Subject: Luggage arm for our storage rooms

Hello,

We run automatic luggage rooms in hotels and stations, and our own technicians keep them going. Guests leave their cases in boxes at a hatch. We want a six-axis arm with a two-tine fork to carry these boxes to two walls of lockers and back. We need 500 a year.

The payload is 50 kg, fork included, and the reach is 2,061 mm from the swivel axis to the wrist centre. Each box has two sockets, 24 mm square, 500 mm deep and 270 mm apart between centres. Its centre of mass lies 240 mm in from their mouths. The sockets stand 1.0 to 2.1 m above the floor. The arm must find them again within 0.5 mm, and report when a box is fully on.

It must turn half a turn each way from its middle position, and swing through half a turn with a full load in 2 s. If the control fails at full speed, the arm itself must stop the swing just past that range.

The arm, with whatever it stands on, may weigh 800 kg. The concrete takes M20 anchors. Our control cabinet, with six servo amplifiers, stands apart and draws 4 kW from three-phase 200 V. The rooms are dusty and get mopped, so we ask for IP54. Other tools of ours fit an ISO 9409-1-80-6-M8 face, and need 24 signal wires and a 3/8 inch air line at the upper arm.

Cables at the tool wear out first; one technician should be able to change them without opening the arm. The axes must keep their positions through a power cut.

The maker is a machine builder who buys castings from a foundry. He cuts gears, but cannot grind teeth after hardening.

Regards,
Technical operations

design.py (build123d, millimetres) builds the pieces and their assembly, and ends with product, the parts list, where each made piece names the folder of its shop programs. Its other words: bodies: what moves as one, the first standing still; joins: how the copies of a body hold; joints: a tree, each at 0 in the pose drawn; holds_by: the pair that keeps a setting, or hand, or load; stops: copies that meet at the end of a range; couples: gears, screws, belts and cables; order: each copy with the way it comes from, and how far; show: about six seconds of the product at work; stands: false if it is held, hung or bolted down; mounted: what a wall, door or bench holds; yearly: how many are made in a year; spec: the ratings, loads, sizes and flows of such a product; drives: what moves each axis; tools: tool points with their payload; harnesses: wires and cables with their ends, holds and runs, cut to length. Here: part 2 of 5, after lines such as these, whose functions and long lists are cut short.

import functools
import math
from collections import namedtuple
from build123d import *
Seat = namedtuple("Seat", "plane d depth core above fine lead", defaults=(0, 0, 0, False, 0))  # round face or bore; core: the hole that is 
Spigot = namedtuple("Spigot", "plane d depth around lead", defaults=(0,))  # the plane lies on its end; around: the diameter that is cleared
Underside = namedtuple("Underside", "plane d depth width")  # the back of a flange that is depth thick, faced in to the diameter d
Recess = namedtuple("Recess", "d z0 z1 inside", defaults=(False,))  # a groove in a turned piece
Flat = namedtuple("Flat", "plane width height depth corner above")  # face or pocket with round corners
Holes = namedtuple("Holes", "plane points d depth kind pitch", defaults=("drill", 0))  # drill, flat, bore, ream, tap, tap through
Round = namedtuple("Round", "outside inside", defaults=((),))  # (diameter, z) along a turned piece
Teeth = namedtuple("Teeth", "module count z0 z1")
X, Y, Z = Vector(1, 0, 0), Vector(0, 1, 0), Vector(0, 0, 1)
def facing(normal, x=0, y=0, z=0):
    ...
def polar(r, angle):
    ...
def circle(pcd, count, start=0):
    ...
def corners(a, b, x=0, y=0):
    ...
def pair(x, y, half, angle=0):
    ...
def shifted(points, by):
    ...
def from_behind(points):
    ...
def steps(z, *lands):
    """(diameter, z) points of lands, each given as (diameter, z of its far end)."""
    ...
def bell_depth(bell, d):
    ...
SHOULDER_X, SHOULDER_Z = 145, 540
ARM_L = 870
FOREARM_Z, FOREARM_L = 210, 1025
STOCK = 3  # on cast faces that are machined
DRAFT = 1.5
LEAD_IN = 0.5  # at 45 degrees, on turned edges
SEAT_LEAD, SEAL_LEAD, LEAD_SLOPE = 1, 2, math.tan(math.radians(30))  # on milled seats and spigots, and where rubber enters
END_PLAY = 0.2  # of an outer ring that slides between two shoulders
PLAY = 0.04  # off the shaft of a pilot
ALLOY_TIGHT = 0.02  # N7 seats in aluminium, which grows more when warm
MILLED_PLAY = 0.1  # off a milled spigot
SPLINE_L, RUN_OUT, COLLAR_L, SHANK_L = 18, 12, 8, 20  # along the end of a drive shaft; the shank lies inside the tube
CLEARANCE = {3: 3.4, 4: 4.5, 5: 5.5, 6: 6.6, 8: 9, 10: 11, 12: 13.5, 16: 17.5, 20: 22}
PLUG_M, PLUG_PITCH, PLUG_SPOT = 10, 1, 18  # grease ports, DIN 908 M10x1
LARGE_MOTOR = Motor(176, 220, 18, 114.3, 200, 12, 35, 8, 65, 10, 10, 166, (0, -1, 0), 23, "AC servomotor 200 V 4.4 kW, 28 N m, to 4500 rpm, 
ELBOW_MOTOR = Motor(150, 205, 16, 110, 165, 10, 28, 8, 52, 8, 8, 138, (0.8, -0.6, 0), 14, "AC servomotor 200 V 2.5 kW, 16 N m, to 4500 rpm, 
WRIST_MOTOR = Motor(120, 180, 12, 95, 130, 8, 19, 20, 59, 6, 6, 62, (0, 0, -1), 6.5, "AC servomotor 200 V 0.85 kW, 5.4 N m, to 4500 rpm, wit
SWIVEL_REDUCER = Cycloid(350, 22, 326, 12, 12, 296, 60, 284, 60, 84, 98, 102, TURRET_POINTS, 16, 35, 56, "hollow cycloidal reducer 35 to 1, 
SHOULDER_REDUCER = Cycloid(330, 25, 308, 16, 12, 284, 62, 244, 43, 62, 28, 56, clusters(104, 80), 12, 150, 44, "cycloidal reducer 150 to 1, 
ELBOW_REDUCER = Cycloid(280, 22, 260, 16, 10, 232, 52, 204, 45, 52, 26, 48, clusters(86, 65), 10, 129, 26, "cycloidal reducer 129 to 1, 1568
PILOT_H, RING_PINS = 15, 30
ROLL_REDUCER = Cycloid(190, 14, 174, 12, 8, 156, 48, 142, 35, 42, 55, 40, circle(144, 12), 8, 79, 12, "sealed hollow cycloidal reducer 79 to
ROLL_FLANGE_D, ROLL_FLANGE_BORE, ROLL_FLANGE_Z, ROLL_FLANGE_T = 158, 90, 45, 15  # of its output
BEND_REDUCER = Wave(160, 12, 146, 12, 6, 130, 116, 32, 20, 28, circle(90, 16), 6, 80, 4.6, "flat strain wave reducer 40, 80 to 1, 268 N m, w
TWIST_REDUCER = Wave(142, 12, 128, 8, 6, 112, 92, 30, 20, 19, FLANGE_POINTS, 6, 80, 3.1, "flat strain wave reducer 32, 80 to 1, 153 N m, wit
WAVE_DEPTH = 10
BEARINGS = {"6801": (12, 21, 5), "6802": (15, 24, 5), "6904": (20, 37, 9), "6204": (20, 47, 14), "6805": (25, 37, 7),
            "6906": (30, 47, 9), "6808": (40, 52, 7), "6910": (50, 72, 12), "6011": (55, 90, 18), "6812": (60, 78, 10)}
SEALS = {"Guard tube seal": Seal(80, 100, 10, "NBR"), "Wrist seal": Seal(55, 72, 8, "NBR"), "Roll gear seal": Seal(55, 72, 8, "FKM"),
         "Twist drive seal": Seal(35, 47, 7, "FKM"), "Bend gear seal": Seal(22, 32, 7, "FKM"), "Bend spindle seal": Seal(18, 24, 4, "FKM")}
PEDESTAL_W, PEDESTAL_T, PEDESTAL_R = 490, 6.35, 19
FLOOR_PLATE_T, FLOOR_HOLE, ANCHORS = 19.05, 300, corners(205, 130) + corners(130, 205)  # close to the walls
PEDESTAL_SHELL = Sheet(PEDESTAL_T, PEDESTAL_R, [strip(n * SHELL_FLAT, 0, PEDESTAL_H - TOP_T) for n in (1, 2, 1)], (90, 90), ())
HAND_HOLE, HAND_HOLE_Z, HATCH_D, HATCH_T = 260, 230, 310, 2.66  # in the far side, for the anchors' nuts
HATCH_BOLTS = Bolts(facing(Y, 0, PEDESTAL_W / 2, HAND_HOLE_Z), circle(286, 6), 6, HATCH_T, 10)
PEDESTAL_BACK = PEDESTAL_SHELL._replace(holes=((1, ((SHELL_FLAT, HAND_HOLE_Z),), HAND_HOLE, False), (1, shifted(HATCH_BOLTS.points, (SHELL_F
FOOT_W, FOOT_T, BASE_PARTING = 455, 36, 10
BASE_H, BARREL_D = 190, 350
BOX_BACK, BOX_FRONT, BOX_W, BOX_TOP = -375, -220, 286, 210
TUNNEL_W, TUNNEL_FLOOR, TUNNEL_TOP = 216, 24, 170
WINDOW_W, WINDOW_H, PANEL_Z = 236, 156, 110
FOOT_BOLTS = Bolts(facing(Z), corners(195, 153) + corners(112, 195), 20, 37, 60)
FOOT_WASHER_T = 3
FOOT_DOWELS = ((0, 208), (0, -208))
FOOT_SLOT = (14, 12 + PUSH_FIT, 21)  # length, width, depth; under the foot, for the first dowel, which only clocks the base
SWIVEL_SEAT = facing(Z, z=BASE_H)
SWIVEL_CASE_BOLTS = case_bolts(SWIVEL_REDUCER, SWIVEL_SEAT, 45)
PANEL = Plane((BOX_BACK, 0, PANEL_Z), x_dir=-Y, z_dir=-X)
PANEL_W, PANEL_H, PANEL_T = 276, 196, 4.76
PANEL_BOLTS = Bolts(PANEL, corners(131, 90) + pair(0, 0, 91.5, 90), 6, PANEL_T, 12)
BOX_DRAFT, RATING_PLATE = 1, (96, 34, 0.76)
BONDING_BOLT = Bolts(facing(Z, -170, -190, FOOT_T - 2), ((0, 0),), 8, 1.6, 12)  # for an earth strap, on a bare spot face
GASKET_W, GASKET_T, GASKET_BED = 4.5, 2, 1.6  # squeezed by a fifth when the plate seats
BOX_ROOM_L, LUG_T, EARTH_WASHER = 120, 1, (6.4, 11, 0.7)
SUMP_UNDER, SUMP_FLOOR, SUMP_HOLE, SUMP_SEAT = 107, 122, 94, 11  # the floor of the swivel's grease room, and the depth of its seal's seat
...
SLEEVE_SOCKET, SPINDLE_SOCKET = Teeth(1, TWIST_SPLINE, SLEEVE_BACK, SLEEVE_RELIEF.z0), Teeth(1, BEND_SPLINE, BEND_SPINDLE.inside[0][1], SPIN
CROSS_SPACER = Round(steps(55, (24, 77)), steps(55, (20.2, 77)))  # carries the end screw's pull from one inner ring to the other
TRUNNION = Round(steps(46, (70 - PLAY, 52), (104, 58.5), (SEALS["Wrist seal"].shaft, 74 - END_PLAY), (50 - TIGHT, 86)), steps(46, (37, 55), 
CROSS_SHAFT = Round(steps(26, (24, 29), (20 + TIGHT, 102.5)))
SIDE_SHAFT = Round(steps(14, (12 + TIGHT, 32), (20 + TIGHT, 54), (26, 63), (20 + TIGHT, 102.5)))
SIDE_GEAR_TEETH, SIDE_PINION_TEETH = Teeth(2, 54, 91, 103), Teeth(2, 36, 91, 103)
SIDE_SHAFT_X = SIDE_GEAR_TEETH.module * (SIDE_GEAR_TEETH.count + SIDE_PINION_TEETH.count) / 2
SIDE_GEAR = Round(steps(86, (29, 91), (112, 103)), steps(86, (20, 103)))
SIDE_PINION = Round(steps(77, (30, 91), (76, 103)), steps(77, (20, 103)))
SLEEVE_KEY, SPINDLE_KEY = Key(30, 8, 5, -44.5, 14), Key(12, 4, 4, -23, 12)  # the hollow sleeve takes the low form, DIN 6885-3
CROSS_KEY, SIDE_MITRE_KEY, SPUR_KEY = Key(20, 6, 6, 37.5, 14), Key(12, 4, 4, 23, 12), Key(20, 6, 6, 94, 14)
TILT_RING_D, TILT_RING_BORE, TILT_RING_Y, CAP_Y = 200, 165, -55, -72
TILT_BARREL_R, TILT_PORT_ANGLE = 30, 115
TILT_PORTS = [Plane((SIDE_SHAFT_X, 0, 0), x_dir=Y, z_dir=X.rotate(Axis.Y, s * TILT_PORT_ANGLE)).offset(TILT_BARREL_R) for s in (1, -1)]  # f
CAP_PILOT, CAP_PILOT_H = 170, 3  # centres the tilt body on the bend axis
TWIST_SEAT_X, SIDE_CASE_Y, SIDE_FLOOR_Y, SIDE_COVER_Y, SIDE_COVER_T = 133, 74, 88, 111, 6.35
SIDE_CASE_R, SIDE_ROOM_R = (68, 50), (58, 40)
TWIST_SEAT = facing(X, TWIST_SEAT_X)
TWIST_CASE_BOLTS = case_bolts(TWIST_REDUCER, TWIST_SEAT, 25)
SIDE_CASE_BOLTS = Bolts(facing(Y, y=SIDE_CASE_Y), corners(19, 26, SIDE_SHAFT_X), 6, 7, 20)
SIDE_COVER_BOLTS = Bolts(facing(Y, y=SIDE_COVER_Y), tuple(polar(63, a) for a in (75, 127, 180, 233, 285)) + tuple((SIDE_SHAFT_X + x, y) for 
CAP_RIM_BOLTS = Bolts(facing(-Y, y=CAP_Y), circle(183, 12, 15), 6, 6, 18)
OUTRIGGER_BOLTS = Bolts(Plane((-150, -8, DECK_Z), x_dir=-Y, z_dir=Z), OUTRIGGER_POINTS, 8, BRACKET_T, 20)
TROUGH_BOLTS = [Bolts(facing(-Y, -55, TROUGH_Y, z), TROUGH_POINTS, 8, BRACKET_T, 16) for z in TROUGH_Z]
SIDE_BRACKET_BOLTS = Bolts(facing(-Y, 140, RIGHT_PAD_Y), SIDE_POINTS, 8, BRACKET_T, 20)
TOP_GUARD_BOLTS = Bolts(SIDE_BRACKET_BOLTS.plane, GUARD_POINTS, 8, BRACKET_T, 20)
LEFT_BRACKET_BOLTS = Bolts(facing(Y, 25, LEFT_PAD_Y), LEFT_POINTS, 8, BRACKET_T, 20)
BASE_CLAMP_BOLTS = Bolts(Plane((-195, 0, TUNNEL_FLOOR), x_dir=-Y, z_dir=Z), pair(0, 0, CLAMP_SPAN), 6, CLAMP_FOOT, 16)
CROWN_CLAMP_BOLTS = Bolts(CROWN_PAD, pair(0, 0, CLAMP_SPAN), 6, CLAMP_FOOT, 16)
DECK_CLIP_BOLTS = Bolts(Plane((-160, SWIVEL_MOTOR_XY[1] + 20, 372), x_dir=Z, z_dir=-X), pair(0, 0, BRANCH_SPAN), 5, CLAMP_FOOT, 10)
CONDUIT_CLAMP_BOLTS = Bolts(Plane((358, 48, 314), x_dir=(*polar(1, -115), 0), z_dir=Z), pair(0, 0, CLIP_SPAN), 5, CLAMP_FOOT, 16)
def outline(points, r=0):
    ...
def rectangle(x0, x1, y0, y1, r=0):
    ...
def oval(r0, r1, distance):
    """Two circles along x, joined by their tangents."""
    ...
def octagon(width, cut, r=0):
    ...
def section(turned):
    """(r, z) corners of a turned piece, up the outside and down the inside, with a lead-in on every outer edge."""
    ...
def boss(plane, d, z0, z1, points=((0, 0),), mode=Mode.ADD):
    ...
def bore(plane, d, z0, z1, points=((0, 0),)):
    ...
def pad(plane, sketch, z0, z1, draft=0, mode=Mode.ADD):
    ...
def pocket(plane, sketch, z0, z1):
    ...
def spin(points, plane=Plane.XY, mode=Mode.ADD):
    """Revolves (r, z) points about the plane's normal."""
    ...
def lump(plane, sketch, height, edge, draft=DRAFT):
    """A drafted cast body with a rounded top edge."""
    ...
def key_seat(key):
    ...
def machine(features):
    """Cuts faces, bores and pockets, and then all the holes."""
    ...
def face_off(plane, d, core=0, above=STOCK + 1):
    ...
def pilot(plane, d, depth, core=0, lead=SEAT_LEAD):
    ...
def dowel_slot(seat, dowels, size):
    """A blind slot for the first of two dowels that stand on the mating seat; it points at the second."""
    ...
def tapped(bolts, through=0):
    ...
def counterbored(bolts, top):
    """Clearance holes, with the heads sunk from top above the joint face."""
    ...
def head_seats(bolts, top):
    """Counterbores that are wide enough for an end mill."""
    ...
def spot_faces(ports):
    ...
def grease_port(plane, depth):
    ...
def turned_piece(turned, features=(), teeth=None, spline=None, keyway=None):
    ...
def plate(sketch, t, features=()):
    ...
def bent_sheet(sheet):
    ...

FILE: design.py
def make_pedestal_shell():
    return bent_sheet(PEDESTAL_SHELL)


def make_pedestal_back():
    return bent_sheet(PEDESTAL_BACK)


def make_pedestal_hatch():
    with BuildPart() as part:
        boss(Plane.XY, HATCH_D, 0, HATCH_T)
        bore(Plane.XY, CLEARANCE[6], 0, HATCH_T, HATCH_BOLTS.points)
    return part.part


def make_pedestal_foot():
    half = PEDESTAL_W / 2 - PEDESTAL_T - 0.1
    with BuildPart() as part:
        extrude(outline(corners(half, half), PEDESTAL_R + 1), FLOOR_PLATE_T)
        bore(Plane.XY, FLOOR_HOLE, 0, FLOOR_PLATE_T)
        bore(Plane.XY, CLEARANCE[20], 0, FLOOR_PLATE_T, ANCHORS)
    return part.part


# ================================================================ base
@functools.cache
def base_skin():
    a, parting = FOOT_W / 2, facing(Z, z=BASE_PARTING)
    foot = outline(((a, -180), (a, 180), (150, a), (-150, a), (-a, 180), (-a, -180), (-150, -a), (150, -a)), 25)
    with BuildPart() as part:
        add(lump(parting, foot, FOOT_T - BASE_PARTING, 4, 2))
        pad(facing(-Z, z=BASE_PARTING), foot, 0, BASE_PARTING + STOCK, 2)
        spin(((0, 30), (183, 30), (BARREL_D / 2, BASE_H + STOCK), (0, BASE_H + STOCK)))
        fillet([e for e in part.edges().filter_by(GeomType.CIRCLE) if e.radius > 150 and abs(e.arc_center.Z - FOOT_T) < 0.1], 7)
        add(lump(facing(Z, z=30), rectangle(120, 204, -52, 52, 20), 145, 8, 5))  # front rib
        add(lump(parting, rectangle(BOX_FRONT - 20, -110, -TUNNEL_W / 2, TUNNEL_W / 2, 18), TUNNEL_TOP - BASE_PARTING, 10, 2))
        add(lump(parting, rectangle(BOX_BACK - 6, BOX_FRONT, -BOX_W / 2, BOX_W / 2, 9), BOX_TOP - BASE_PARTING, 4, BOX_DRAFT))
        add(lump(facing(Z, z=TUNNEL_TOP - 6), rectangle(-240, -205, -36, 36, 10), 40, 4, 2))
        for side in (1, -1):  # end walls of the swivel's stop
            wall = rectangle(-STOP_WALL_W / 2, STOP_WALL_W / 2, side * (STOP_WALL_Y - STOCK - 1), side * (STOP_WALL_Y + STOP_WALL_T), 8)
            add(lump(facing(Z, STOP_AXIS.origin.X, 0, BOX_TOP - 6), wall, STOP_WALL_TOP - BOX_TOP + 6, 2))
        pad(facing(Z, -328, -62, BOX_TOP - 6), oval(24, 24, 1), 0, 12, 4)
    return part.part


@functools.cache
def base_room():
    """The grease room lies over the floor; under it the barrel, the cable tunnel and the connector box are one dry hollow."""
    with BuildPart() as part:
        pad(Plane.YZ, rectangle(-88, 88, TUNNEL_FLOOR, TUNNEL_TOP - 14, 12), BOX_FRONT - 6, -120)
        bore(Plane.XY, BARREL_D, SUMP_UNDER, TUNNEL_TOP)
        pad(Plane.YZ, rectangle(-88, 88, TUNNEL_FLOOR, SUMP_UNDER, 12), -250, -120)
        spin(((0, -45), (160, -45), (166, -STOCK), (166, 30), (164, SUMP_UNDER - 6), (158, SUMP_UNDER), (SUMP_HOLE / 2, SUMP_UNDER), (SUMP_HOLE / 2, SUMP_FLOOR),
              (157, SUMP_FLOOR), (161, SUMP_FLOOR + 5), (145, 146), (145, BASE_H + STOCK), (140, 235), (0, 235)))
        add(lump(facing(X, BOX_BACK + 14), rectangle(-126, 126, TUNNEL_FLOOR, BOX_TOP - 12, 14), BOX_ROOM_L, 8, 0))
        for side in (1, -1):  # the roof is thicker under the stop's walls
            pocket(Plane.XY, rectangle(-284, BOX_FRONT, side * 88, side * BOX_W / 2, 8), BOX_TOP - 20, BOX_TOP)
        pad(PANEL, outline(corners(WINDOW_W / 2, WINDOW_H / 2), 8), -20, 8)
    return part.part


def stop_bed():
    """The slider's track, and in each end wall a face for the crush tube and a slot for the rod."""
    x, bolts = STOP_AXIS.origin.X, STOP_ROD_BOLTS._replace(plane=Plane(STOP_AXIS.location * STOP_ROD_BOLTS.plane.location))
    width, slot = STOP_WALL_W + 18, round(ROD_END_D)
    faces = [Flat(facing(Z, x, s * (STOP_WALL_Y - 10), STOP_WALL_TOP), width, 20, STOP_WALL_TOP - STOP_TRACK_Z, 8, 1) for s in (1, -1)]
    slots = [Flat(Plane((x, s * (STOP_WALL_Y + 6), STOP_WALL_TOP), x_dir=Y, z_dir=Z), 34, slot, STOP_WALL_TOP - bolts.plane.origin.Z, slot / 2, 1) for s in (1, -1)]
    return [*faces, Flat(facing(Z, x, 0, STOP_TRACK_Z), width, 2 * STOP_WALL_Y - 20, 0, 8, STOCK), *slots, tapped(bolts)]


FIELDBUS_PORT = facing(Z, -328, -62, BOX_TOP + 3)
BASE_UNDERSIDE = [Flat(facing(-Z), FOOT_W + 8, FOOT_W + 8, 0, 30, STOCK + 1), dowel_slot(facing(Z), FOOT_DOWELS, FOOT_SLOT)]
BASE_TOP = [face_off(SWIVEL_SEAT, BARREL_D + 6, 290), pilot(SWIVEL_SEAT, SWIVEL_REDUCER.pilot, PILOT_H + 1, 290, SEAL_LEAD), tapped(SWIVEL_CASE_BOLTS),
            face_off(FIELDBUS_PORT, 54), Holes(FIELDBUS_PORT, ((0, 0),), 20, 15, "tap through", 1.5),
            *head_seats(FOOT_BOLTS._replace(grip=FOOT_BOLTS.grip - FOOT_WASHER_T), FOOT_T + 0.5),
            pilot(facing(Z, z=SUMP_FLOOR), SEALS["Guard tube seal"].d, SUMP_SEAT, SUMP_HOLE), *stop_bed(), *spot_faces([BONDING_BOLT.plane]), tapped(BONDING_BOLT)]
GASKET_REBATE = Flat(PANEL, WINDOW_W + 12, WINDOW_H + 12, GASKET_BED, 14, 0)
BASE_BACK = [Flat(PANEL, BOX_W + 14, 214, 0, 10, 8), GASKET_REBATE, tapped(PANEL_BOLTS), Flat(Plane(EARTH_BOLTS.plane.location * Pos(0, 16)), 146, 56, 0, 8, STOCK)]
BASE_HOLES = [Holes(facing(Z, z=FOOT_T), FOOT_BOLTS.points, CLEARANCE[20], FOOT_T + STOCK + 1), Holes(facing(Z, z=FOOT_T), FOOT_DOWELS[1:], 12, FOOT_T + STOCK + 1, "ream"),
              Holes(Plane((BASE_CLAMP_BOLTS.plane.origin.X, 0, -STOCK), x_dir=Y, z_dir=-Z), BASE_CLAMP_BOLTS.points, 6, TUNNEL_FLOOR + STOCK, "tap through"),
              Holes(SUMP_DRAIN.offset(STOCK), ((0, 0),), PLUG_M, 23, "tap through", PLUG_PITCH)]
EARTH_HOLES = [tapped(EARTH_BOLTS, 13)]


def make_base():
    with BuildPart() as part:
        add(base_skin())
        add(base_room(), mode=Mode.SUBTRACT)
        machine(BASE_UNDERSIDE + BASE_TOP + BASE_BACK + BASE_HOLES + EARTH_HOLES)
    return part.part


STOP_ROD_HOLES = counterbored(STOP_ROD_BOLTS, ROD_END_D)
SLIDER_STEP = [Flat(facing(Z, FINGER_TIP, 0, SLIDER_W / 2), 2 * (FINGER_TIP - FINGER_ROOT), SLIDER_T + 18, SLIDER_W / 2 - FINGER_TOP, 8, 1)]
SLIDER_EYE = [Seat(facing(Y, y=SLIDER_T / 2), SLIDER_BORE, SLIDER_T + 1, lead=SEAT_LEAD)]
SLIDER_BACK = [Seat(facing(-Y, y=-SLIDER_T / 2), SLIDER_BORE, 3, SLIDER_BORE, lead=SEAT_LEAD)]


def make_stop_rod():
    return turned_piece(STOP_ROD, STOP_ROD_HOLES)


def stop_slider_outline():
    """The finger tapers more steeply than the dog, so that the dog's tip bears on it close to the rod."""
    taper = (FINGER_TIP - FINGER_ROOT) * math.tan(math.radians(FINGER_TAPER))
    flank = ((-SLIDER_W / 2, SLIDER_T / 2), (FINGER_ROOT, SLIDER_T / 2), (FINGER_TIP, SLIDER_T / 2 - taper))
    return outline((*from_behind(flank), *flank[::-1]), 4)


def make_stop_slider():
    with BuildPart() as part:
        extrude(stop_slider_outline(), SLIDER_W / 2, both=True)
        machine(SLIDER_STEP + SLIDER_EYE + SLIDER_BACK)
    return part.part


def make_crush_tube():
    return make_ring(CRUSH_D - 2 * CRUSH_WALL, CRUSH_D, CRUSH_L)


PANEL_FACE = Plane.XY.offset(PANEL_T)
PANEL_SCREWS = shifted(POWER_SCREWS, POWER_AT) + shifted(SOCKET_SCREWS, SIGNAL_AT) + shifted(SOCKET_SCREWS, USER_AT) + shifted(FIELDBUS_SCREWS, FIELDBUS_AT)
PANEL_THREADS = [Holes(PANEL_FACE, PANEL_SCREWS, 4, PANEL_T, "tap through"), Holes(PANEL_FACE, (AIR_AT,), AIR_M, PANEL_T, "tap through", AIR_PITCH),
                 Holes(PANEL_FACE, shifted(BOARD_HOLES, BOARD_AT) + shifted(BATTERY_SCREWS, BATTERY_AT), 3, PANEL_T, "tap through")]


def connector_plate_blank():
    with BuildPart() as part:
        extrude(outline(corners(PANEL_W / 2, PANEL_H / 2), 5), PANEL_T)
        pocket(Plane.XY, outline(corners(POWER_WINDOW[0] / 2, POWER_WINDOW[1] / 2, *POWER_AT), 3), 0, PANEL_T)
        bore(Plane.XY, SOCKET_HOLE, 0, PANEL_T, (SIGNAL_AT, USER_AT))
        bore(Plane.XY, FIELDBUS_HOLE, 0, PANEL_T, (FIELDBUS_AT,))
        bore(Plane.XY, CLEARANCE[6], 0, PANEL_T, PANEL_BOLTS.points)
    return part.part


def make_connector_plate():
    with BuildPart() as part:
        add(connector_plate_blank())
        machine(PANEL_THREADS)
    return part.part


def make_plate_gasket():
    bed = GASKET_REBATE
    rim, window = (outline(corners(bed.width / 2 - inset, bed.height / 2 - inset), bed.corner - inset) for inset in (0.5, 0.5 + GASKET_W))
    with BuildPart() as part:
        extrude(rim, GASKET_T)
        pocket(Plane.XY, window, 0, GASKET_T)
    return part.part


def make_rating_plate():
    width, height, t = RATING_PLATE
    return plate(outline(corners(width / 2, height / 2), 2), t)


def make_encoder_board():
    return plate(outline(corners(BOARD_W / 2, BOARD_H / 2)), BOARD_T, [Holes(Plane.XY.offset(BOARD_T), BOARD_HOLES, 3.2, BOARD_T)])


# ================================================================ turret
def stop_dog_outline():
    """A wide foot, which passes inside the slider's finger, spreads the blow along the turret's skirt."""
    return outline((*from_behind(STOP_DOG), *STOP_DOG[::-1]), 4)


@functools.cache
def turret_deck():
    up, down = facing(Z, z=TURRET_PARTING), facing(-Z, z=TURRET_PARTING)
    with BuildPart() as part:
        spin(((0, TURRET_Z - STOCK), (DISC_D / 2 - 4, TURRET_Z - STOCK), (DISC_D / 2, TURRET_PARTING), (0, TURRET_PARTING)))
        fillet(part.edges().sort_by(Axis.Z)[0], 5)
        add(lump(up, outline(DECK, 40), DECK_Z - TURRET_PARTING, 6, 3))
        for x in (-LIFT_PAD_X, LIFT_PAD_X):
            bar = outline(corners(LIFT_PAD_W / 2, LIFT_PAD_Y + STOCK + 1, x), 4)
            pad(up, bar, 0, LIFT_PAD_Z + LIFT_PAD_H / 2 - TURRET_PARTING, DRAFT)
            pad(down, bar, 0, TURRET_PARTING - LIFT_PAD_Z + LIFT_PAD_H / 2, DRAFT)
        add(lump(up, stop_dog_outline(), 20, 3, 1))
        pad(down, stop_dog_outline(), 0, TURRET_PARTING - STOP_DOG_Z, 1)
    return part.part


@functools.cache
def turret_tower():
    side = facing(-Y, y=TOWER_BACK)
    with BuildSketch() as profile:
        with Locations((SHOULDER_X, SHOULDER_Z)):
            Circle(TOWER_D / 2)
        Polygon((52, 315), (196, 315), (262, 460), (76, 460), align=None)
        fillet([v for v in profile.vertices() if 330 < v.Y < 460], 45)
    with BuildPart() as part:
        pad(side, profile.sketch, 0, TOWER_BACK - TOWER_FRONT + STOCK)
        fillet([e for e in part.faces().sort_by(Axis.Y)[-1].edges() if e.center().Z > 320], 12)
        pad(SHOULDER_MOTOR_SEAT, octagon(LARGE_MOTOR.frame + 6, 12, 10), -45, STOCK)
        for x in (SHOULDER_X - 22, SHOULDER_X + 14):  # ribs under the motor
            pad(Plane.YZ, outline(((20, 315), (110, 315), (62, 460), (20, 460))), x, x + 13)
        add(lump(facing(-X, 10, -8, 514), rectangle(-32, 32, -16, 16, 8), 72, 4, 2))  # lug for an optional stop
        add(lump(facing(Z, SHOULDER_X, -8, SHOULDER_Z + 155), rectangle(-30, 30, -22, 22, 8), 30, 4, 2))  # lifting boss
    return part.part


@functools.cache
def turret_skin():
    with BuildPart() as part:
        add(turret_deck())
        pad(facing(Z, *SWIVEL_MOTOR_XY), octagon(LARGE_MOTOR.frame, 14, 10), TURRET_PARTING, SWIVEL_MOTOR_Z - 1, 1)
        pad(SWIVEL_MOTOR_SEAT, outline(corners(MOTOR_PAD / 2, MOTOR_PAD / 2), 9), -2, STOCK, 2)
        pad(DECK_CLIP_BOLTS.plane, rectangle(-50, 32, -13, 13, 4), -12, 0)
        spin(((0, DECK_Z), (BOOT_ROOM_D / 2, DECK_Z), (BOOT_ROOM_D / 2, 392), (36, 412), (0, 412)), mode=Mode.SUBTRACT)
        boss(Plane.XY, BOOT_SEAT_D, DECK_Z, BOOT_SEAT_TOP)
        add(turret_tower())
    return part.part


@functools.cache
def turret_gear_room():
    """The gear room, the motor's well, and the dry hollows under the deck and in the tower."""
    with BuildPart() as part:
        r, top, hole = GEAR_ROOM_D / 2, GEAR_ROOM_TOP - STOCK, CABLE_HOLE / 2 - STOCK
        groove = Plane((0, 0, 0), x_dir=(*polar(1, SWIVEL_MOTOR_ANGLE + 24), 0), z_dir=Z)
        revolve(groove * (Plane.XZ * rectangle(150, 188, 230, DECK_UNDERSIDE, 8)), Axis.Z, 312)
        pad(facing(-Y), outline(((78, DECK_UNDERSIDE - 2), (180, DECK_UNDERSIDE - 2), (208, 376), (85, 376)), 10), -14, 28)  # the tower's neck, below the reducer's screws
        spin(((0, 215), (190, 215), (193, TURRET_Z - STOCK), (r, TURRET_Z - STOCK), (r, top - 4), (r - 4, top), (hole, top), (hole, BOOT_SEAT_TOP + 1), (0, BOOT_SEAT_TOP + 1)))
        boss(facing(Z, *SWIVEL_MOTOR_XY), PINION_WELL, 257, 340)
        boss(facing(Z, *SWIVEL_MOTOR_XY), 142, SWIVEL_MOTOR_Z - PINION_BEARING_Z + STOCK, 412)
        boss(SWIVEL_MOTOR_SEAT, 108, -40, STOCK + 1)
    return part.part


@functools.cache
def turret_casting():
    with BuildPart() as part:
        add(turret_skin())
        add(turret_gear_room(), mode=Mode.SUBTRACT)
        spin(((0, 5), (139, 5), (139, -62), (135, -66), (54, -66), (54, -125), (0, -125)), SHOULDER_SEAT, Mode.SUBTRACT)
    return part.part


def motor_seat(plane, width):
    return [Flat(plane, width, width, 0, 9, STOCK + 1), pilot(plane, LARGE_MOTOR.pilot, 6, 108)]


def lift_pads(side):
    faces = [facing(Y * side, x, side * LIFT_PAD_Y, LIFT_PAD_Z) for x in (-LIFT_PAD_X, LIFT_PAD_X)]
    return [Flat(f, LIFT_PAD_W + 12, LIFT_PAD_H + 12, 0, 8, STOCK + 3) for f in faces] + [Holes(f, pair(0, 0, 19, 90), 12, 20, "tap") for f in faces]


TURRET_UNDERSIDE = [pilot(facing(-Z, z=TURRET_Z - STOCK - 1), SWIVEL_REDUCER.out_d, STOCK + 1, GEAR_ROOM_D, SEAT_LEAD + 1), face_off(GUARD_BOLTS.plane, 116, CABLE_HOLE - 2 * STOCK),
                    Seat(GUARD_BOLTS.plane, CABLE_HOLE, BOOT_SEAT_TOP - GEAR_ROOM_TOP + 1, CABLE_HOLE - 2 * STOCK), Seat(GUARD_BOLTS.plane, LINER_RIM[0] + 1, LINER_RIM[1], CABLE_HOLE), tapped(GUARD_BOLTS)]
PINION_SEAT = SWIVEL_MOTOR_SEAT.offset(-PINION_BEARING_Z)
TURRET_TOP = [*motor_seat(SWIVEL_MOTOR_SEAT, MOTOR_PAD + 1), face_off(PINION_SEAT, 94, PINION_WELL), pilot(PINION_SEAT, BEARINGS["6011"][1], 20, PINION_WELL),
              *head_seats(TURRET_BOLTS, 82), *spot_faces(TURRET_PLUGS[:2])]
TURRET_RIGHT = [face_off(SHOULDER_SEAT, TOWER_D + 4, 278), pilot(SHOULDER_SEAT, SHOULDER_REDUCER.pilot, PILOT_H + 1, 278, SEAL_LEAD), *lift_pads(-1)]
TURRET_LEFT = motor_seat(SHOULDER_MOTOR_SEAT, LARGE_MOTOR.frame + 10) + lift_pads(1) + spot_faces(TURRET_PLUGS[2:])
TURRET_HOLES = [counterbored(TURRET_BOLTS, 82)[1], *map(tapped, (SWIVEL_MOTOR_BOLTS, SHOULDER_MOTOR_BOLTS, SHOULDER_CASE_BOLTS, OUTRIGGER_BOLTS, DECK_CLIP_BOLTS)),
                Holes(facing(Z, SHOULDER_X, -8, SHOULDER_Z + 185), ((0, 0),), 16, 24, "tap"), Holes(facing(Z, -44, -8, 530), pair(0, 0, 16, 90), 8, 16, "tap"),
                *[hole for port, depth in zip(TURRET_PLUGS, (40, 40, 14, 14)) for hole in grease_port(port, depth)]]


def make_turret():
    with BuildPart() as part:
        add(turret_casting())
        machine(TURRET_UNDERSIDE + TURRET_TOP + TURRET_RIGHT + TURRET_LEFT + TURRET_HOLES)
    return part.part


GUARD_TUBE_HOLES = [Holes(facing(-Z), GUARD_BOLTS.points, CLEARANCE[5], 7)]
SWIVEL_GEAR_HOLES = counterbored(SWIVEL_GEAR_BOLTS, SWIVEL_GEAR_TEETH.z1)
SWIVEL_PINION_KEYWAY = (LARGE_MOTOR.shaft, LARGE_MOTOR.key, LARGE_MOTOR.shoulder, KEYWAY_RELIEF.z0)


def make_guard_tube():
    return turned_piece(GUARD_TUBE, GUARD_TUBE_HOLES)

def make_cable_liner():
    """Its rim is shut in between the turret and the guard tube; both ends are bell-mouthed."""
    (z0, z1), r, mouth, bend = LINER_Z, LINER_BORE / 2, LINER_BELL.d / 2, LINER_BELL.radius
    depth = bell_depth(LINER_BELL, LINER_BORE)
    with BuildPart() as part:
        spin(section(Round(CABLE_LINER.outside)))
        with BuildSketch(Plane.XZ):
            with BuildLine():
                Polyline((mouth, z1), (0, z1), (0, z0), (mouth, z0))
                RadiusArc((mouth, z0), (r, z0 + depth), bend)
                Line((r, z0 + depth), (r, z1 - depth))
                RadiusArc((r, z1 - depth), (mouth, z1), bend)
            make_face()
        revolve(axis=Axis.Z, mode=Mode.SUBTRACT)
    return part.part


def make_swivel_gear():
    return turned_piece(SWIVEL_GEAR, SWIVEL_GEAR_HOLES, SWIVEL_GEAR_TEETH)


def make_swivel_pinion():
    return turned_piece(SWIVEL_PINION, [KEYWAY_RELIEF, HOB_RELIEF], SWIVEL_PINION_TEETH, keyway=SWIVEL_PINION_KEYWAY)


# ================================================================ lower arm
def arm_section(z, inner, outer, half, wall=0):
    """Both broad faces fall away from the parting, x = 0."""
    inner, outer, half = inner - wall, outer + wall, half - wall
    fall = half * math.tan(math.radians(2))
    points = ((0, outer), (half, outer + fall), (half, inner - fall), (0, inner), (-half, inner - fall), (-half, outer + fall))
    with BuildSketch(Plane.XY.offset(z)) as sketch:
        Polygon(*points, align=None)
        fillet([v for v in sketch.vertices() if abs(v.X) > 1], ARM_CORNER - wall)
    return sketch.sketch


def across_parting(points, half, mode=Mode.ADD, lean=0):
    """A (y, z) outline drawn out to both sides of the parting, leaning along y."""
    for side in (1, -1):
        extrude(Plane.YZ * outline(points), half, dir=(side, math.tan(math.radians(lean)), 0), mode=mode)


@functools.cache
def arm_skin():
    with BuildPart() as part:
        loft([arm_section(*row) for row in ARM_ROWS])
        boss(LOWER_HUB, LOWER_HUB_D, -HUB_RECESS - STOCK, 166)
        boss(UPPER_HUB, UPPER_HUB_D, -HUB_RECESS - STOCK, 96)
        for (y0, z0), (y1, z1) in ARM_SLOPES:
            across_parting(((y0, z0), (y1, z1), (-320, z1), (-320, z0)), 170, Mode.SUBTRACT, 2)
        for side in (1, -1):
            add(lump(facing(X * side, side * 70, STOP_LUG_Y, STOP_LUG_Z), rectangle(-40, 40, -19, 19, 6), STOP_LUG_X - 70, 2, 2))
            for x, y, z, half in RIM_LUGS:
                add(lump(facing(X * side, side * (x - 40), y + half, z), rectangle(-half, half, -13, 13, 9), 52, 4, 2))
        for hole in CORE_HOLES:
            spin(((0, -24), (44, -24), (35, STOCK), (0, STOCK)), hole)
        for bolts in TROUGH_BOLTS:
            for point in bolts.points:
                spin(((0, -26), (31, -26), (14, 2), (0, 2.5)), bolts.plane.shift_origin(bolts.plane.from_local_coords(point)))
    return part.part


@functools.cache
def arm_room():
    with BuildPart() as part:
        loft([arm_section(*row, ARM_WALL) for row in ARM_ROWS[2:-2]])
        for hole in CORE_HOLES:
            boss(hole, CORE_HOLE_D - 2 * STOCK, -45, STOCK + 1)
    return part.part


@functools.cache
def arm_pockets():
    """The two pockets in which the hub screws sit; each narrows toward the middle of the arm."""
    lower = Plane((0, LOWER_POCKET_Y, 0), x_dir=Z, z_dir=-Y)
    upper = Plane((0, UPPER_POCKET_Y, ARM_L), x_dir=-Z, z_dir=-Y)
    pockets = []
    for floor, small, large, depth in ((lower, (124, 86, 50), (131, 70, 68), 160), (upper, (101, 62, 52), (108, 42, 125), 90)):
        with BuildPart() as part:
            loft([floor * oval(*small), floor.offset(depth) * oval(*large)], ruled=True)
        pockets.append(part.part)
    return pockets


def arm_grease_rooms():
    """One over each reducer's input gear."""
    return [Solid.make_cone(46, 40, 20, hub.offset(-10)) for hub in (LOWER_HUB, UPPER_HUB)]


def hub_seat(hub, d, unit):
    face = facing(Y, *hub.origin).offset(HUB_RECESS)
    return [face_off(face, d + 4, 90), pilot(face, unit.out_d, HUB_RECESS, 90)]


@functools.cache
def arm_casting():
    with BuildPart() as part:
        add(arm_skin())
        add([arm_room(), *arm_pockets(), *arm_grease_rooms()], mode=Mode.SUBTRACT)
    return part.part


ARM_INSIDE = [*hub_seat(LOWER_HUB, LOWER_HUB_D, SHOULDER_REDUCER), *hub_seat(UPPER_HUB, UPPER_HUB_D, ELBOW_REDUCER),
              *[cut for hole in CORE_HOLES for cut in (face_off(hole, 76, CORE_HOLE_D - 2 * STOCK, 8), Seat(hole, CORE_HOLE_D, 10, CORE_HOLE_D - 2 * STOCK))]]
ARM_OUTSIDE = [*[face_off(b.plane.shift_origin(b.plane.from_local_coords(p)), 36) for b in TROUGH_BOLTS for p in b.points], *map(tapped, TROUGH_BOLTS),
               *counterbored(LOWER_HUB_BOLTS, LOWER_HUB_Y - LOWER_POCKET_Y + 1), *counterbored(UPPER_HUB_BOLTS, UPPER_HUB_Y - UPPER_POCKET_Y + 1),
               *spot_faces(ARM_PLUGS), Seat(RIM_SCALLOP, 24, 22)]
ARM_HOLES = [Holes(facing(X * s, s * STOP_LUG_X, STOP_LUG_Y, STOP_LUG_Z), pair(0, 0, 30), 8, 12, "tap") for s in (1, -1)]
ARM_HOLES += [Holes(facing(-Y, 0, y, z), pair(0, 0, x), 6, 10, "tap") for x, y, z, _ in RIM_LUGS] + [Holes(SIDE_HOLE, ((0, 0),), 6, 8, "tap")]
ARM_HOLES += [hole for port in ARM_PLUGS for hole in grease_port(port, 25)]


def make_lower_arm():
    with BuildPart() as part:
        add(arm_casting())
        machine(ARM_INSIDE + ARM_OUTSIDE + ARM_HOLES)
    return part.part


# ================================================================ elbow housing
def gear_case_outline():
    """Three lobes, one in front of each wrist motor, seen from the front."""
    half, (y, z), right = LOBE_W / 2, WRIST_MOTOR_AT["bend"], WRIST_MOTOR_AT["roll"][0]
    return outline(((right - half, -55), (y - half + 3, -55), (y - half + 3, -z - half), (y + half, -z - half), (y + half, z + half),
                    (y - half, z + half), (y - half, half), (right - half, half)), 14)


@functools.cache
def elbow_barrel():
    r = ROLL_BARREL_D / 2
    with BuildPart() as part:
        spin(((0, 136), (r + 4, 136), (r + 4, 215), (r - 6, 262), (r - 6, 338), (r, 352), (r, ROLL_SEAT_X + STOCK), (0, ROLL_SEAT_X + STOCK)), FOREARM_LINE)
        fillet([e for e in part.edges().filter_by(GeomType.CIRCLE) if 200 < e.arc_center.X < 360], 25)
    return part.part


def elbow_ring():
    r, depth = RING_D / 2, ELBOW_SEAT_Y - ELBOW_MOTOR_Y
    with BuildPart() as part:
        spin(((0, STOCK), (r, STOCK), (r - 1, -44), (r - 14, -72), (100, -82), (97, depth - STOCK), (0, depth - STOCK)), ELBOW_SEAT)
        fillet([e for e in part.edges().filter_by(GeomType.CIRCLE) if e.radius > 120 and e.arc_center.Y > ELBOW_SEAT_Y], 16)
    return part.part


def elbow_neck():
    """A closed box, which carries the barrel on the ring and clears the elbow motor."""
    with BuildPart() as part:
        pad(facing(Y), outline(from_behind(((GEAR_CASE_X - STOCK, -106), (128, -66), (292, 170), (250, 208), (GEAR_CASE_X - STOCK, 208))), 16), NECK_RIGHT, NECK_WALL)
        fillet(part.edges().filter_by(Plane.XZ), 12)
        spin(((0, -14), (108, -14), (110, 50), (0, 50)), ELBOW_MOTOR_SEAT, Mode.SUBTRACT)
        across_parting(((-50, -120), (-50, -20), (NECK_WALL + 1, 70), (NECK_WALL + 1, -120)), 300, Mode.SUBTRACT)
    return part.part


@functools.cache
def elbow_skin():
    # Half a degree of draft in the core boxes is not drawn on gear case, neck, ledge and side pads
    with BuildPart() as part:
        add([elbow_ring(), elbow_neck(), elbow_barrel()])
        add(lump(FOREARM_LINE.offset(GEAR_CASE_X - STOCK), gear_case_outline(), GEAR_CASE_FRONT - GEAR_CASE_X + STOCK, 8, 0))
        pad(facing(-Y, PAD_X), rectangle(-PAD_W / 2, PAD_W / 2, 158, 314, 8), 0, STOCK - RIGHT_PAD_Y)
        pad(facing(Y, PAD_X), rectangle(-PAD_W / 2, PAD_W / 2, -268, -172, 8), 60, LEFT_PAD_Y + STOCK)
        pad(facing(-Y), outline(((110, 262), (134, 262), (134, LEDGE_Z), (84, LEDGE_Z), (84, 362), (110, 352)), 4), -58, 104)  # ledge for the user's valves
        pad(facing(-Y), rectangle(86, 140, 262, LEDGE_Z - 2, 4), 92, 106)
        boss(facing(Z, 100, -23, LEDGE_Z), 20, -4, 10, pair(0, 0, 68, 90))
        pad(CROWN_PAD, rectangle(-48, 48, -16, 16, 9), -40, 0, DRAFT)
        pad(CONDUIT_CLAMP_BOLTS.plane, rectangle(-31, 31, -9, 9, 6), -55, 0, DRAFT)
        add(lump(facing(Y, y=ELBOW_SEAT_Y + 2), outline(from_behind(SHELF), 10), 40, 5))
        for x in ZERO_LUGS:
            add(lump(facing(Y, x, ELBOW_SEAT_Y + 2), rectangle(-17, 17, 115, 176, 7), 28, 2))
    return part.part


def elbow_reducer_room():
    with BuildPart() as part:
        spin(((0, 5), (113, 5), (113, -52), (107, -58), (76, -62), (52, -72), (52, -100), (0, -100)), ELBOW_SEAT)
    return part.part


def elbow_gear_room():
    with BuildPart() as part:
        boss(FOREARM_LINE, GEAR_POCKET_D, GEAR_CASE_X - 5, GEAR_FLOOR_X, ((0, 0), *WRIST_MOTOR_AT.values()))
    return part.part


@functools.cache
def elbow_barrel_room():
    """The barrel's hollow, and that of the neck, which opens into it."""
    with BuildPart() as part:
        pad(facing(Y), outline(from_behind(((148, -12), (262, 152), (240, 200), (148, 200))), 8), NECK_RIGHT + NECK_WALL, 0)
        fillet(part.edges().group_by(Axis.Y)[0], 7)
        across_parting(((-67, -20), (1, 76), (1, -20)), 300, Mode.SUBTRACT)
        pad(facing(-Y), outline(((160, 16), (160, 146), (90, 146), (90, 112)), 8), 26, -NECK_RIGHT - NECK_WALL - 8)  # under the gear case
        add(lump(facing(-Y, PAD_X), rectangle(-19, 17, 186, 301, 12), -26 - RIGHT_PAD_Y, 6, 1))  # behind the right pad
        spin(((0, 148), (84, 148), (92, 156), (92, 212), (83, 260), (83, 340), (75, 352), (75, 392), (0, 392)), FOREARM_LINE)
        spin(((0, 141), (59, 141), (48, 167), (0, 167)), FOREARM_LINE, Mode.SUBTRACT)  # boss for the roll gear's bearings
        boss(FOREARM_LINE, 66, GEAR_FLOOR_X, 170)
    return part.part


@functools.cache
def elbow_casting():
    with BuildPart() as part:
        add(elbow_skin())
        add([elbow_reducer_room(), elbow_gear_room(), elbow_barrel_room()], mode=Mode.SUBTRACT)
        pocket(facing(Y, z=FOREARM_Z), rectangle(101, 134, -24, 24, 8), 63, 120)  # cored out between the lobes
    return part.part


ELBOW_PLUGS = (facing(-Y, 108, WRIST_MOTOR_AT["roll"][0] - LOBE_W / 2 + 2, FOREARM_Z), facing(Y, 112, WRIST_MOTOR_AT["twist"][0] + LOBE_W / 2 - 2, 150),
               facing(Y, -24, -43, -105), facing(Y, -105, -43, -24))
ELBOW_RIGHT = [face_off(ELBOW_SEAT, RING_D + 4, 226), pilot(ELBOW_SEAT, ELBOW_REDUCER.pilot, PILOT_H + 1, 226, SEAL_LEAD),
               Flat(facing(-Y, PAD_X, RIGHT_PAD_Y, 236), PAD_W + 6, 170, 0, 8, STOCK + 1), *map(tapped, (ELBOW_CASE_BOLTS, SIDE_BRACKET_BOLTS, TOP_GUARD_BOLTS)), *spot_faces(ELBOW_PLUGS[:1])]
ELBOW_LEFT = [face_off(ELBOW_MOTOR_SEAT, 198, 104), pilot(ELBOW_MOTOR_SEAT, ELBOW_MOTOR.pilot, 6, 104),
              Flat(facing(Y, PAD_X, LEFT_PAD_Y, 220), PAD_W + 6, 104, 0, 8, STOCK + 1), tapped(LEFT_BRACKET_BOLTS), *spot_faces(ELBOW_PLUGS[1:])]
ELBOW_BACK = [Flat(facing(-X, GEAR_CASE_X, 49, FOREARM_Z), 140, 300, 0, 9, STOCK + 1), Flat(facing(-X, GEAR_CASE_X, -75, 254), 170, 200, 0, 9, STOCK + 1),
              face_off(facing(-X, GEAR_CASE_X, -22, 153), 30), pilot(facing(-X, GEAR_FLOOR_X, 0, FOREARM_Z), 78, 20, 66), pilot(facing(-X, ROLL_SEAL_X - 10, 0, FOREARM_Z), 72, 10, 66, LEAD_IN)]
ELBOW_FRONT = [face_off(ROLL_SEAT, ROLL_BARREL_D + 6, 150), pilot(ROLL_SEAT, ROLL_REDUCER.pilot, PILOT_H + 1, 150, SEAL_LEAD), tapped(ROLL_CASE_BOLTS)]
ELBOW_HOLES = [tapped(ELBOW_MOTOR_BOLTS), tapped(PLATE_BOLTS), Holes(GEAR_CASE_FACE, PLATE_DOWELS, 6, 12, "ream"), tapped(CROWN_CLAMP_BOLTS), tapped(CONDUIT_CLAMP_BOLTS),
               Holes(facing(Z, 100, -23, LEDGE_Z + 10), pair(0, 0, 68, 90), 8, 14, "tap"), Holes(facing(-X, 84, -23, 374), pair(0, 0, 40), 6, 10, "tap"),
               Holes(ELBOW_SEAT.offset(-2), ((ZERO_LUGS[0], -160),), 10, 16, "tap"), Holes(ELBOW_SEAT.offset(-2), shifted(circle(14, 3, 90), (ZERO_LUGS[1], -162)), 4, 8, "tap"),
               Holes(facing(-X, SHELF[0][0], ELBOW_SEAT_Y + 22, 81), pair(0, 0, 10, 90), 8, 12, "tap"),  # for an optional stop
               *[hole for port in ELBOW_PLUGS for hole in grease_port(port, 30)]]


def make_elbow_housing():
    with BuildPart() as part:
        add(elbow_casting())
        machine(ELBOW_RIGHT + ELBOW_LEFT + ELBOW_BACK + ELBOW_FRONT + ELBOW_HOLES)
    return part.part


PLATE_FRONT, PLATE_BACK = Plane.XY.offset(PLATE_T), facing(-Z)
PLATE_SLOT = Flat(facing(Z, *PLATE_DOWELS[0], PLATE_T), *DOWEL_SLOT, DOWEL_SLOT[1] / 2, 0)
MOTOR_PLATE_FRONT = [pilot(PLATE_FRONT, 37, 7 + WAVE_SPRING[3]), *[pilot(facing(Z, x, y, PLATE_T), WRIST_MOTOR.pilot, PLATE_T + 7, lead=0) for x, y in WRIST_MOTOR_AT.values()],
                     Holes(PLATE_FRONT, from_behind(WRIST_MOTOR_BOLTS.points), 8, PLATE_T, "tap through"), Holes(PLATE_FRONT, from_behind(PLATE_DOWELS[1:]), 6, PLATE_T, "ream"), PLATE_SLOT]
MOTOR_PLATE_BACK = [*counterbored(PLATE_BOLTS._replace(plane=PLATE_BACK.offset(-PLATE_T)), PLATE_T),
                    *[Seat(facing(-Z, x, y), WRIST_MOTOR.pilot, 3, WRIST_MOTOR.pilot, lead=SEAT_LEAD) for x, y in WRIST_MOTOR_AT.values()]]


def make_motor_plate():
    return plate(gear_case_outline(), PLATE_T, MOTOR_PLATE_FRONT + MOTOR_PLATE_BACK)


PINION_KEYWAY = (WRIST_MOTOR.shaft, WRIST_MOTOR.key, WRIST_MOTOR.shoulder, WRIST_MOTOR.reach + 1)
BEND_GEAR_SOCKET, TWIST_GEAR_SOCKET, ROLL_GEAR_SOCKET = (Teeth(1, n, gear.inside[-2][1], gear.inside[-1][1]) for n, gear in ((BEND_SPLINE, BEND_GEAR), (TWIST_SPLINE, TWIST_GEAR), (ROLL_SPLINE, ROLL_GEAR)))


def make_end_pinion():
    return turned_piece(END_PINION, teeth=END_PINION_TEETH, keyway=PINION_KEYWAY)


def make_middle_pinion():
    return turned_piece(MIDDLE_PINION, teeth=MIDDLE_PINION_TEETH, keyway=PINION_KEYWAY)


def make_bend_gear():
    return turned_piece(BEND_GEAR, teeth=BEND_GEAR_TEETH, spline=BEND_GEAR_SOCKET)


def make_twist_gear():
    return turned_piece(TWIST_GEAR, teeth=TWIST_GEAR_TEETH, spline=TWIST_GEAR_SOCKET)


def make_roll_gear():
    return turned_piece(ROLL_GEAR, teeth=ROLL_GEAR_TEETH, spline=ROLL_GEAR_SOCKET)


def shaft_tube(shaft):
    """Where the tube begins and ends."""
    end = SPLINE_L + RUN_OUT + COLLAR_L
    return shaft.z0 + end, shaft.z1 - end


def shaft_end(shaft):
    """A spline, a collar, and a shank that is welded into the tube."""
    collar = SPLINE_L + RUN_OUT
    length = collar + COLLAR_L + SHANK_L
    return Round(steps(0, (shaft.spline.count + 1.6, collar), (shaft.collar, collar + COLLAR_L), (shaft.bore - PLAY, length)), steps(0, (shaft.hole, length)) if shaft.hole else ())


def shaft_neck(shaft):
    return Recess(shaft.spline.count - 3, SPLINE_L, SPLINE_L + RUN_OUT)


def tube_piece(shaft):
    with BuildPart() as part:
        boss(Plane.XY, shaft.d, *shaft_tube(shaft))
        bore(Plane.XY, shaft.bore, *shaft_tube(shaft))
    return part.part


def make_roll_shaft():
    return tube_piece(ROLL_SHAFT)


def make_roll_shaft_end():
    return turned_piece(shaft_end(ROLL_SHAFT), [shaft_neck(ROLL_SHAFT)], ROLL_SHAFT.spline)


def make_twist_shaft():
    return tube_piece(TWIST_SHAFT)


def make_twist_shaft_end():
    return turned_piece(shaft_end(TWIST_SHAFT), [shaft_neck(TWIST_SHAFT)], TWIST_SHAFT.spline)


def make_bend_shaft():
    return tube_piece(BEND_SHAFT)


def make_bend_shaft_end():
    return turned_piece(shaft_end(BEND_SHAFT), [shaft_neck(BEND_SHAFT)], BEND_SHAFT.spline)


# ================================================================ forearm and wrist
FOREARM_BACK, FOREARM_FRONT = FOREARM_ROOT - FOREARM_SKIRT - STOCK, WRIST_JOINT + STOCK


def joint_flange(profile):
    """A turned form, trimmed to a square whose sides fall away from the parting."""
    half, top = TUBE_D / 2, TUBE_D / 2 * (1 - math.tan(math.radians(DRAFT)))
    with BuildSketch() as square:
        Polygon((half, 0), (top, half), (-top, half), (-half, 0), (-top, -half), (top, -half), align=None)
        fillet([v for v in square.vertices() if abs(v.Y) > 1], JOINT_CORNER)
    with BuildPart() as part:
        spin(profile, Plane.YZ.offset(WRIST_JOINT))
        pad(Plane.YZ.offset(WRIST_JOINT), square.sketch, -50, 50, mode=Mode.INTERSECT)
    return part.part


@functools.cache
def forearm_skin():
    r, flange, heads = TUBE_D / 2, FOREARM_FLANGE_D / 2, FOREARM_ROOT + FOREARM_BOLTS.grip
    with BuildPart() as part:
        spin(((0, FOREARM_BACK), (flange, FOREARM_BACK), (flange, heads + 1.5), (r, heads + 3.5),
              (r, JOINT_NECK_END - 30), (JOINT_NECK / 2, JOINT_NECK_END), (JOINT_NECK / 2, FOREARM_FRONT), (0, FOREARM_FRONT)), Plane.YZ)
        fillet([e for e in part.edges().filter_by(GeomType.CIRCLE) if heads + 3 < e.arc_center.X < heads + 4], 11)
        add(joint_flange(((0, -WRIST_BOLTS.grip - 4.5), (70, -WRIST_BOLTS.grip - 1.5), (70, STOCK), (0, STOCK))))
    return part.part


@functools.cache
def forearm_room():
    skirt, r, neck, seat = ROLL_FLANGE_D / 2 - STOCK, TUBE_D / 2 - TUBE_WALL, JOINT_NECK / 2 - TUBE_WALL, SPIGOT_D / 2 - STOCK
    with BuildPart() as part:
        spin(((0, FOREARM_BACK - 5), (skirt, FOREARM_BACK - 5), (skirt, FOREARM_ROOT - STOCK), (r, FOREARM_ROOT - STOCK), (r, JOINT_NECK_END - 30), (neck, JOINT_NECK_END),
              (neck, SPIGOT_END - 23), (seat, SPIGOT_END - 14), (seat, FOREARM_FRONT + 5), (0, FOREARM_FRONT + 5)), Plane.YZ)
    return part.part


SKIRT, ROOT_FACE, NOSE = facing(-X, FOREARM_ROOT - FOREARM_SKIRT), facing(-X, FOREARM_ROOT), facing(X, WRIST_JOINT)
FOREARM_REAR = [face_off(SKIRT, FOREARM_FLANGE_D + 6, TUBE_D - 2 * TUBE_WALL, 5), pilot(SKIRT, ROLL_FLANGE_D, FOREARM_SKIRT, TUBE_D - 2 * TUBE_WALL),
                Underside(ROOT_FACE, 128, FOREARM_BOLTS.grip, 4), Holes(ROOT_FACE, FOREARM_BOLTS.points, CLEARANCE[8], FOREARM_BOLTS.grip + 1),
                Holes(ROOT_FACE, WRIST_BOLTS.points, DRIVER_HOLE, FOREARM_BOLTS.grip + 15, "flat")]
FOREARM_NOSE = [face_off(NOSE, 1.4 * TUBE_D, SPIGOT_D - 2 * STOCK, 5), pilot(NOSE, SPIGOT_D, 57, SPIGOT_D - 2 * STOCK), Underside(NOSE, JOINT_NECK + 2, WRIST_BOLTS.grip, 4),
                Holes(NOSE, WRIST_BOLTS.points, CLEARANCE[10], WRIST_BOLTS.grip + 1), Holes(NOSE, from_behind(WRIST_DOWELS[1:]), 8, 9, "ream"),
                dowel_slot(WRIST_BOLTS.plane, WRIST_DOWELS, NOSE_SLOT)]


def make_forearm():
    with BuildPart() as part:
        add(forearm_skin())
        add(forearm_room(), mode=Mode.SUBTRACT)
        machine(FOREARM_REAR + FOREARM_NOSE)
    return part.part


@functools.cache
def wrist_skin():
    end, disc, neck = DRUM_HALF + STOCK, BEND_REDUCER.od / 2, NECK_D / 2
    with BuildPart() as drum:
        spin(((0, end), (disc, end), (disc, 32), (DRUM_D / 2, 29), (DRUM_D / 2, -end), (0, -end)), facing(-Y))
        fillet([e for e in drum.edges().filter_by(GeomType.CIRCLE) if -35 < e.arc_center.Y < 0], 3)
    with BuildPart() as part:
        spin(((0, SPIGOT_END - STOCK), (SPIGOT_D / 2 + STOCK, SPIGOT_END - STOCK), (SPIGOT_D / 2 + STOCK, WRIST_JOINT), (neck, WRIST_JOINT), (neck, -20), (0, -20)), Plane.YZ)
        add(joint_flange(((0, -5), (70, -2), (70, 20), (neck - 1, 38), (0, 38))))
        add(drum.part)
    return part.part


@functools.cache
def wrist_room():
    with BuildPart() as part:
        spin(((0, 60), (WRIST_ROOM_D / 2, 60), (WRIST_ROOM_D / 2, -28), (WRIST_ROOM_D / 2 - 3, -31), (32, -31), (32, -60), (0, -60)), facing(-Y))
        boss(Plane.YZ, 38, SPIGOT_END - 8, -30)
    return part.part


WRIST_RIGHT = [face_off(BEND_SEAT, BEND_REDUCER.od + 4, WRIST_ROOM_D), pilot(BEND_SEAT, BEND_REDUCER.pilot, WAVE_DEPTH + 0.5, WRIST_ROOM_D), tapped(BEND_CASE_BOLTS)]
WRIST_LEFT = [face_off(TRUNNION_SEAT, DRUM_D + 4, 64, 5), pilot(TRUNNION_SEAT, 70, 22, 64), tapped(TRUNNION_BOLTS)]
WRIST_REAR = [face_off(RETAINER_BOLTS.plane, TUBE_D + 8, 0, 6), Spigot(RETAINER_BOLTS.plane, SPIGOT_D - MILLED_PLAY, WRIST_JOINT - SPIGOT_END, 1.4 * TUBE_D, SEAT_LEAD),
              Holes(RETAINER_BOLTS.plane, ((0, 0),), 43, 112, "flat"), Holes(RETAINER_BOLTS.plane, ((0, 0),), 47, 98, "bore"), Holes(WRIST_BOLTS.plane, WRIST_DOWELS, 8, 12, "ream")]
WRIST_DRAIN = facing(-Z, 0, 12, -DRUM_D / 2)
WRIST_HOLES = [tapped(WRIST_BOLTS, 27), tapped(RETAINER_BOLTS), Holes(WRIST_DRAIN, ((0, 0),), PLUG_M, 10, "tap through", PLUG_PITCH)]


def make_wrist_housing():
    with BuildPart() as part:
        add(wrist_skin())
        add(wrist_room(), mode=Mode.SUBTRACT)
        machine(WRIST_RIGHT + WRIST_LEFT + WRIST_REAR + WRIST_HOLES)
    return part.part


RETAINER_HOLES = [Holes(Plane.XY.offset(RETAINER_T), RETAINER_BOLTS.points, CLEARANCE[5], RETAINER_T)]


def make_bearing_retainer():
    return turned_piece(RETAINER, RETAINER_HOLES)


SHAFT_END = [Holes(Plane.XY.offset(CROSS_SHAFT.outside[-1][1]), ((0, 0),), 5, 12, "tap")]
TRUNNION_HOLES = [Holes(facing(-Z, z=DRUM_HALF), TRUNNION_BOLTS.points, CLEARANCE[6], 9)]
SIDE_GEAR_KEYWAY, SIDE_PINION_KEYWAY = ((SPUR_KEY.d, SPUR_KEY.width, gear.inside[0][1], gear.inside[-1][1]) for gear in (SIDE_GEAR, SIDE_PINION))


def make_twist_sleeve():
    return turned_piece(TWIST_SLEEVE, [key_seat(SLEEVE_KEY), SLEEVE_GROOVE, SLEEVE_RELIEF], spline=SLEEVE_SOCKET)


def make_bearing_spacer():
    return turned_piece(BEARING_SPACER)


def make_bend_spindle():
    return turned_piece(BEND_SPINDLE, [key_seat(SPINDLE_KEY), SPINDLE_RELIEF], spline=SPINDLE_SOCKET)


def make_trunnion():
    return turned_piece(TRUNNION, TRUNNION_HOLES)


def make_cross_shaft():
    return turned_piece(CROSS_SHAFT, [key_seat(CROSS_KEY), key_seat(SPUR_KEY), *SHAFT_END])

def make_cross_spacer():
    return turned_piece(CROSS_SPACER)


def make_side_shaft():
    return turned_piece(SIDE_SHAFT, [key_seat(SIDE_MITRE_KEY), key_seat(SPUR_KEY), *SHAFT_END])


def make_side_gear():
    return turned_piece(SIDE_GEAR, teeth=SIDE_GEAR_TEETH, keyway=SIDE_GEAR_KEYWAY)


def make_side_pinion():
    return turned_piece(SIDE_PINION, teeth=SIDE_PINION_TEETH, keyway=SIDE_PINION_KEYWAY)


def drafted_slab(sketch, y0, y1):
    """An (x, z) outline between two faces that fall away from the parting, z = 0."""
    fall = TILT_RING_D * math.tan(math.radians(DRAFT))
    with BuildPart() as part:
        pad(facing(-Y), sketch, -y1, -y0)
        pad(Plane.YZ, outline(((y0, 0), (y0 + fall, -TILT_RING_D), (y1 - fall, -TILT_RING_D), (y1, 0), (y1 - fall, TILT_RING_D), (y0 + fall, TILT_RING_D))), -150, 150, mode=Mode.INTERSECT)
    return part.part


@functools.cache
def tilt_skin():
    bell, front = TWIST_REDUCER.od / 2, TWIST_SEAT_X + STOCK + 1
    ring = drafted_slab(Face(Wire.make_circle(TILT_RING_D / 2)), CAP_Y - STOCK - 2, TILT_RING_Y)
    web = drafted_slab(outline(((70, -68), (128, -34), (130, 0), (128, 34), (70, 68)), 6), CAP_Y + 2, TILT_RING_Y)
    with BuildPart() as part:
        spin(((0, 85), (24, 85), (bell, 116), (bell, front), (0, front)), facing(X))
        fillet([e for e in part.edges().filter_by(GeomType.CIRCLE) if 110 < e.arc_center.X < 125], 5)
        pad(facing(-Y), outline(((0, -80), (front - 2, -80), (front, 0), (front - 2, 80), (0, 80))), -80, 80, mode=Mode.INTERSECT)  # draft on the face
        spin(((0, -60), (TILT_BARREL_R, -60), (TILT_BARREL_R, 20), (23, 27), (0, 28)), facing(-Y, SIDE_SHAFT_X))
        for side in (1, -1):
            add(lump(facing(Z * side, 107, -36), outline(corners(19, 26), 6), 27, 3))
            add(lump(facing(Z * side, SIDE_SHAFT_X, SIDE_CASE_Y - 7.5), outline(corners(31, 11.5), 4), 35, 2.5))
        add([ring, web])
    return part.part


def tilt_ring_core():
    r = TILT_RING_BORE / 2
    with BuildPart() as part:
        spin(((0, 31), (r, 34), (r, 104), (0, 107)), facing(-Y))
    return part.part


SIDE_PAD = facing(Y, SIDE_SHAFT_X, SIDE_CASE_Y)
TILT_FRONT = [face_off(TWIST_SEAT, TWIST_REDUCER.od + 4), pilot(TWIST_SEAT, TWIST_REDUCER.pilot, WAVE_DEPTH + 0.5), Seat(TWIST_SEAT.offset(-WAVE_DEPTH - 0.5), 44, 28), tapped(TWIST_CASE_BOLTS)]
TILT_LEFT = [Flat(SIDE_PAD, 72, 78, 0, 8, STOCK + 1), Holes(SIDE_PAD, ((0, 0),), 42, 95, "flat"), Holes(SIDE_PAD, ((0, 0),), 47, 34, "bore"), tapped(SIDE_CASE_BOLTS, SIDE_CASE_Y + TILT_RING_Y)]
TILT_RIGHT = [face_off(CAP_RIM_BOLTS.plane, TILT_RING_D + 4, TILT_RING_BORE, STOCK + 2), pilot(CAP_RIM_BOLTS.plane, CAP_PILOT, CAP_PILOT_H + 1, TILT_RING_BORE), tapped(CAP_RIM_BOLTS, TILT_RING_Y - CAP_Y)]
TILT_HOLES = [Holes(port, ((0, 0),), PLUG_M, 10, "tap through", PLUG_PITCH) for port in TILT_PORTS]


def make_tilt_body():
    with BuildPart() as part:
        add(tilt_skin())
        add(tilt_ring_core(), mode=Mode.SUBTRACT)
        machine(TILT_FRONT + TILT_LEFT + TILT_RIGHT + TILT_HOLES)
    return part.part


SIDE_RIM, SEAL_BOSS = facing(Z, z=SIDE_COVER_Y), facing(-Z, z=SEAL_BOSS_Y)
SIDE_CASE_INSIDE = [tapped(SIDE_COVER_BOLTS._replace(plane=SIDE_RIM)), *counterbored(SIDE_CASE_BOLTS._replace(plane=facing(Z, z=SIDE_CASE_Y)), SIDE_FLOOR_Y - SIDE_CASE_Y)]
SIDE_CASE_FOOT = facing(-Z, SIDE_SHAFT_X, 0, SIDE_CASE_Y)
SIDE_CASE_BACK = [Spigot(SEAL_BOSS, SEAL_BOSS_D, SIDE_CASE_Y - SEAL_BOSS_Y, 176), Flat(facing(-Z, SIDE_SHAFT_X + 10, 0, SEAL_BOSS_Y), 100, 140, SIDE_CASE_Y - SEAL_BOSS_Y, 8, 0),
                  Seat(SEAL_BOSS, 66, 23), pilot(SEAL_BOSS, 72 - ALLOY_TIGHT, 20, 66), Seat(SIDE_CASE_FOOT, 41, 15),
                  Seat(SIDE_CASE_FOOT, 47.4, 3 + END_PLAY / 2, 41, lead=SEAT_LEAD)]  # clear of the ring: the trunnion alone centres the case


def make_side_case():
    with BuildPart() as part:
        pad(Plane.XY, oval(*SIDE_CASE_R, SIDE_SHAFT_X), SEAL_BOSS_Y, SIDE_COVER_Y)
        pocket(Plane.XY, oval(*SIDE_ROOM_R, SIDE_SHAFT_X), SIDE_FLOOR_Y, SIDE_COVER_Y)
        machine(SIDE_CASE_INSIDE + SIDE_CASE_BACK)
    return part.part


SIDE_COVER_PORT = [Holes(facing(Z, z=SIDE_COVER_T), ((52, 34),), PLUG_M, SIDE_COVER_T, "tap through", PLUG_PITCH)]
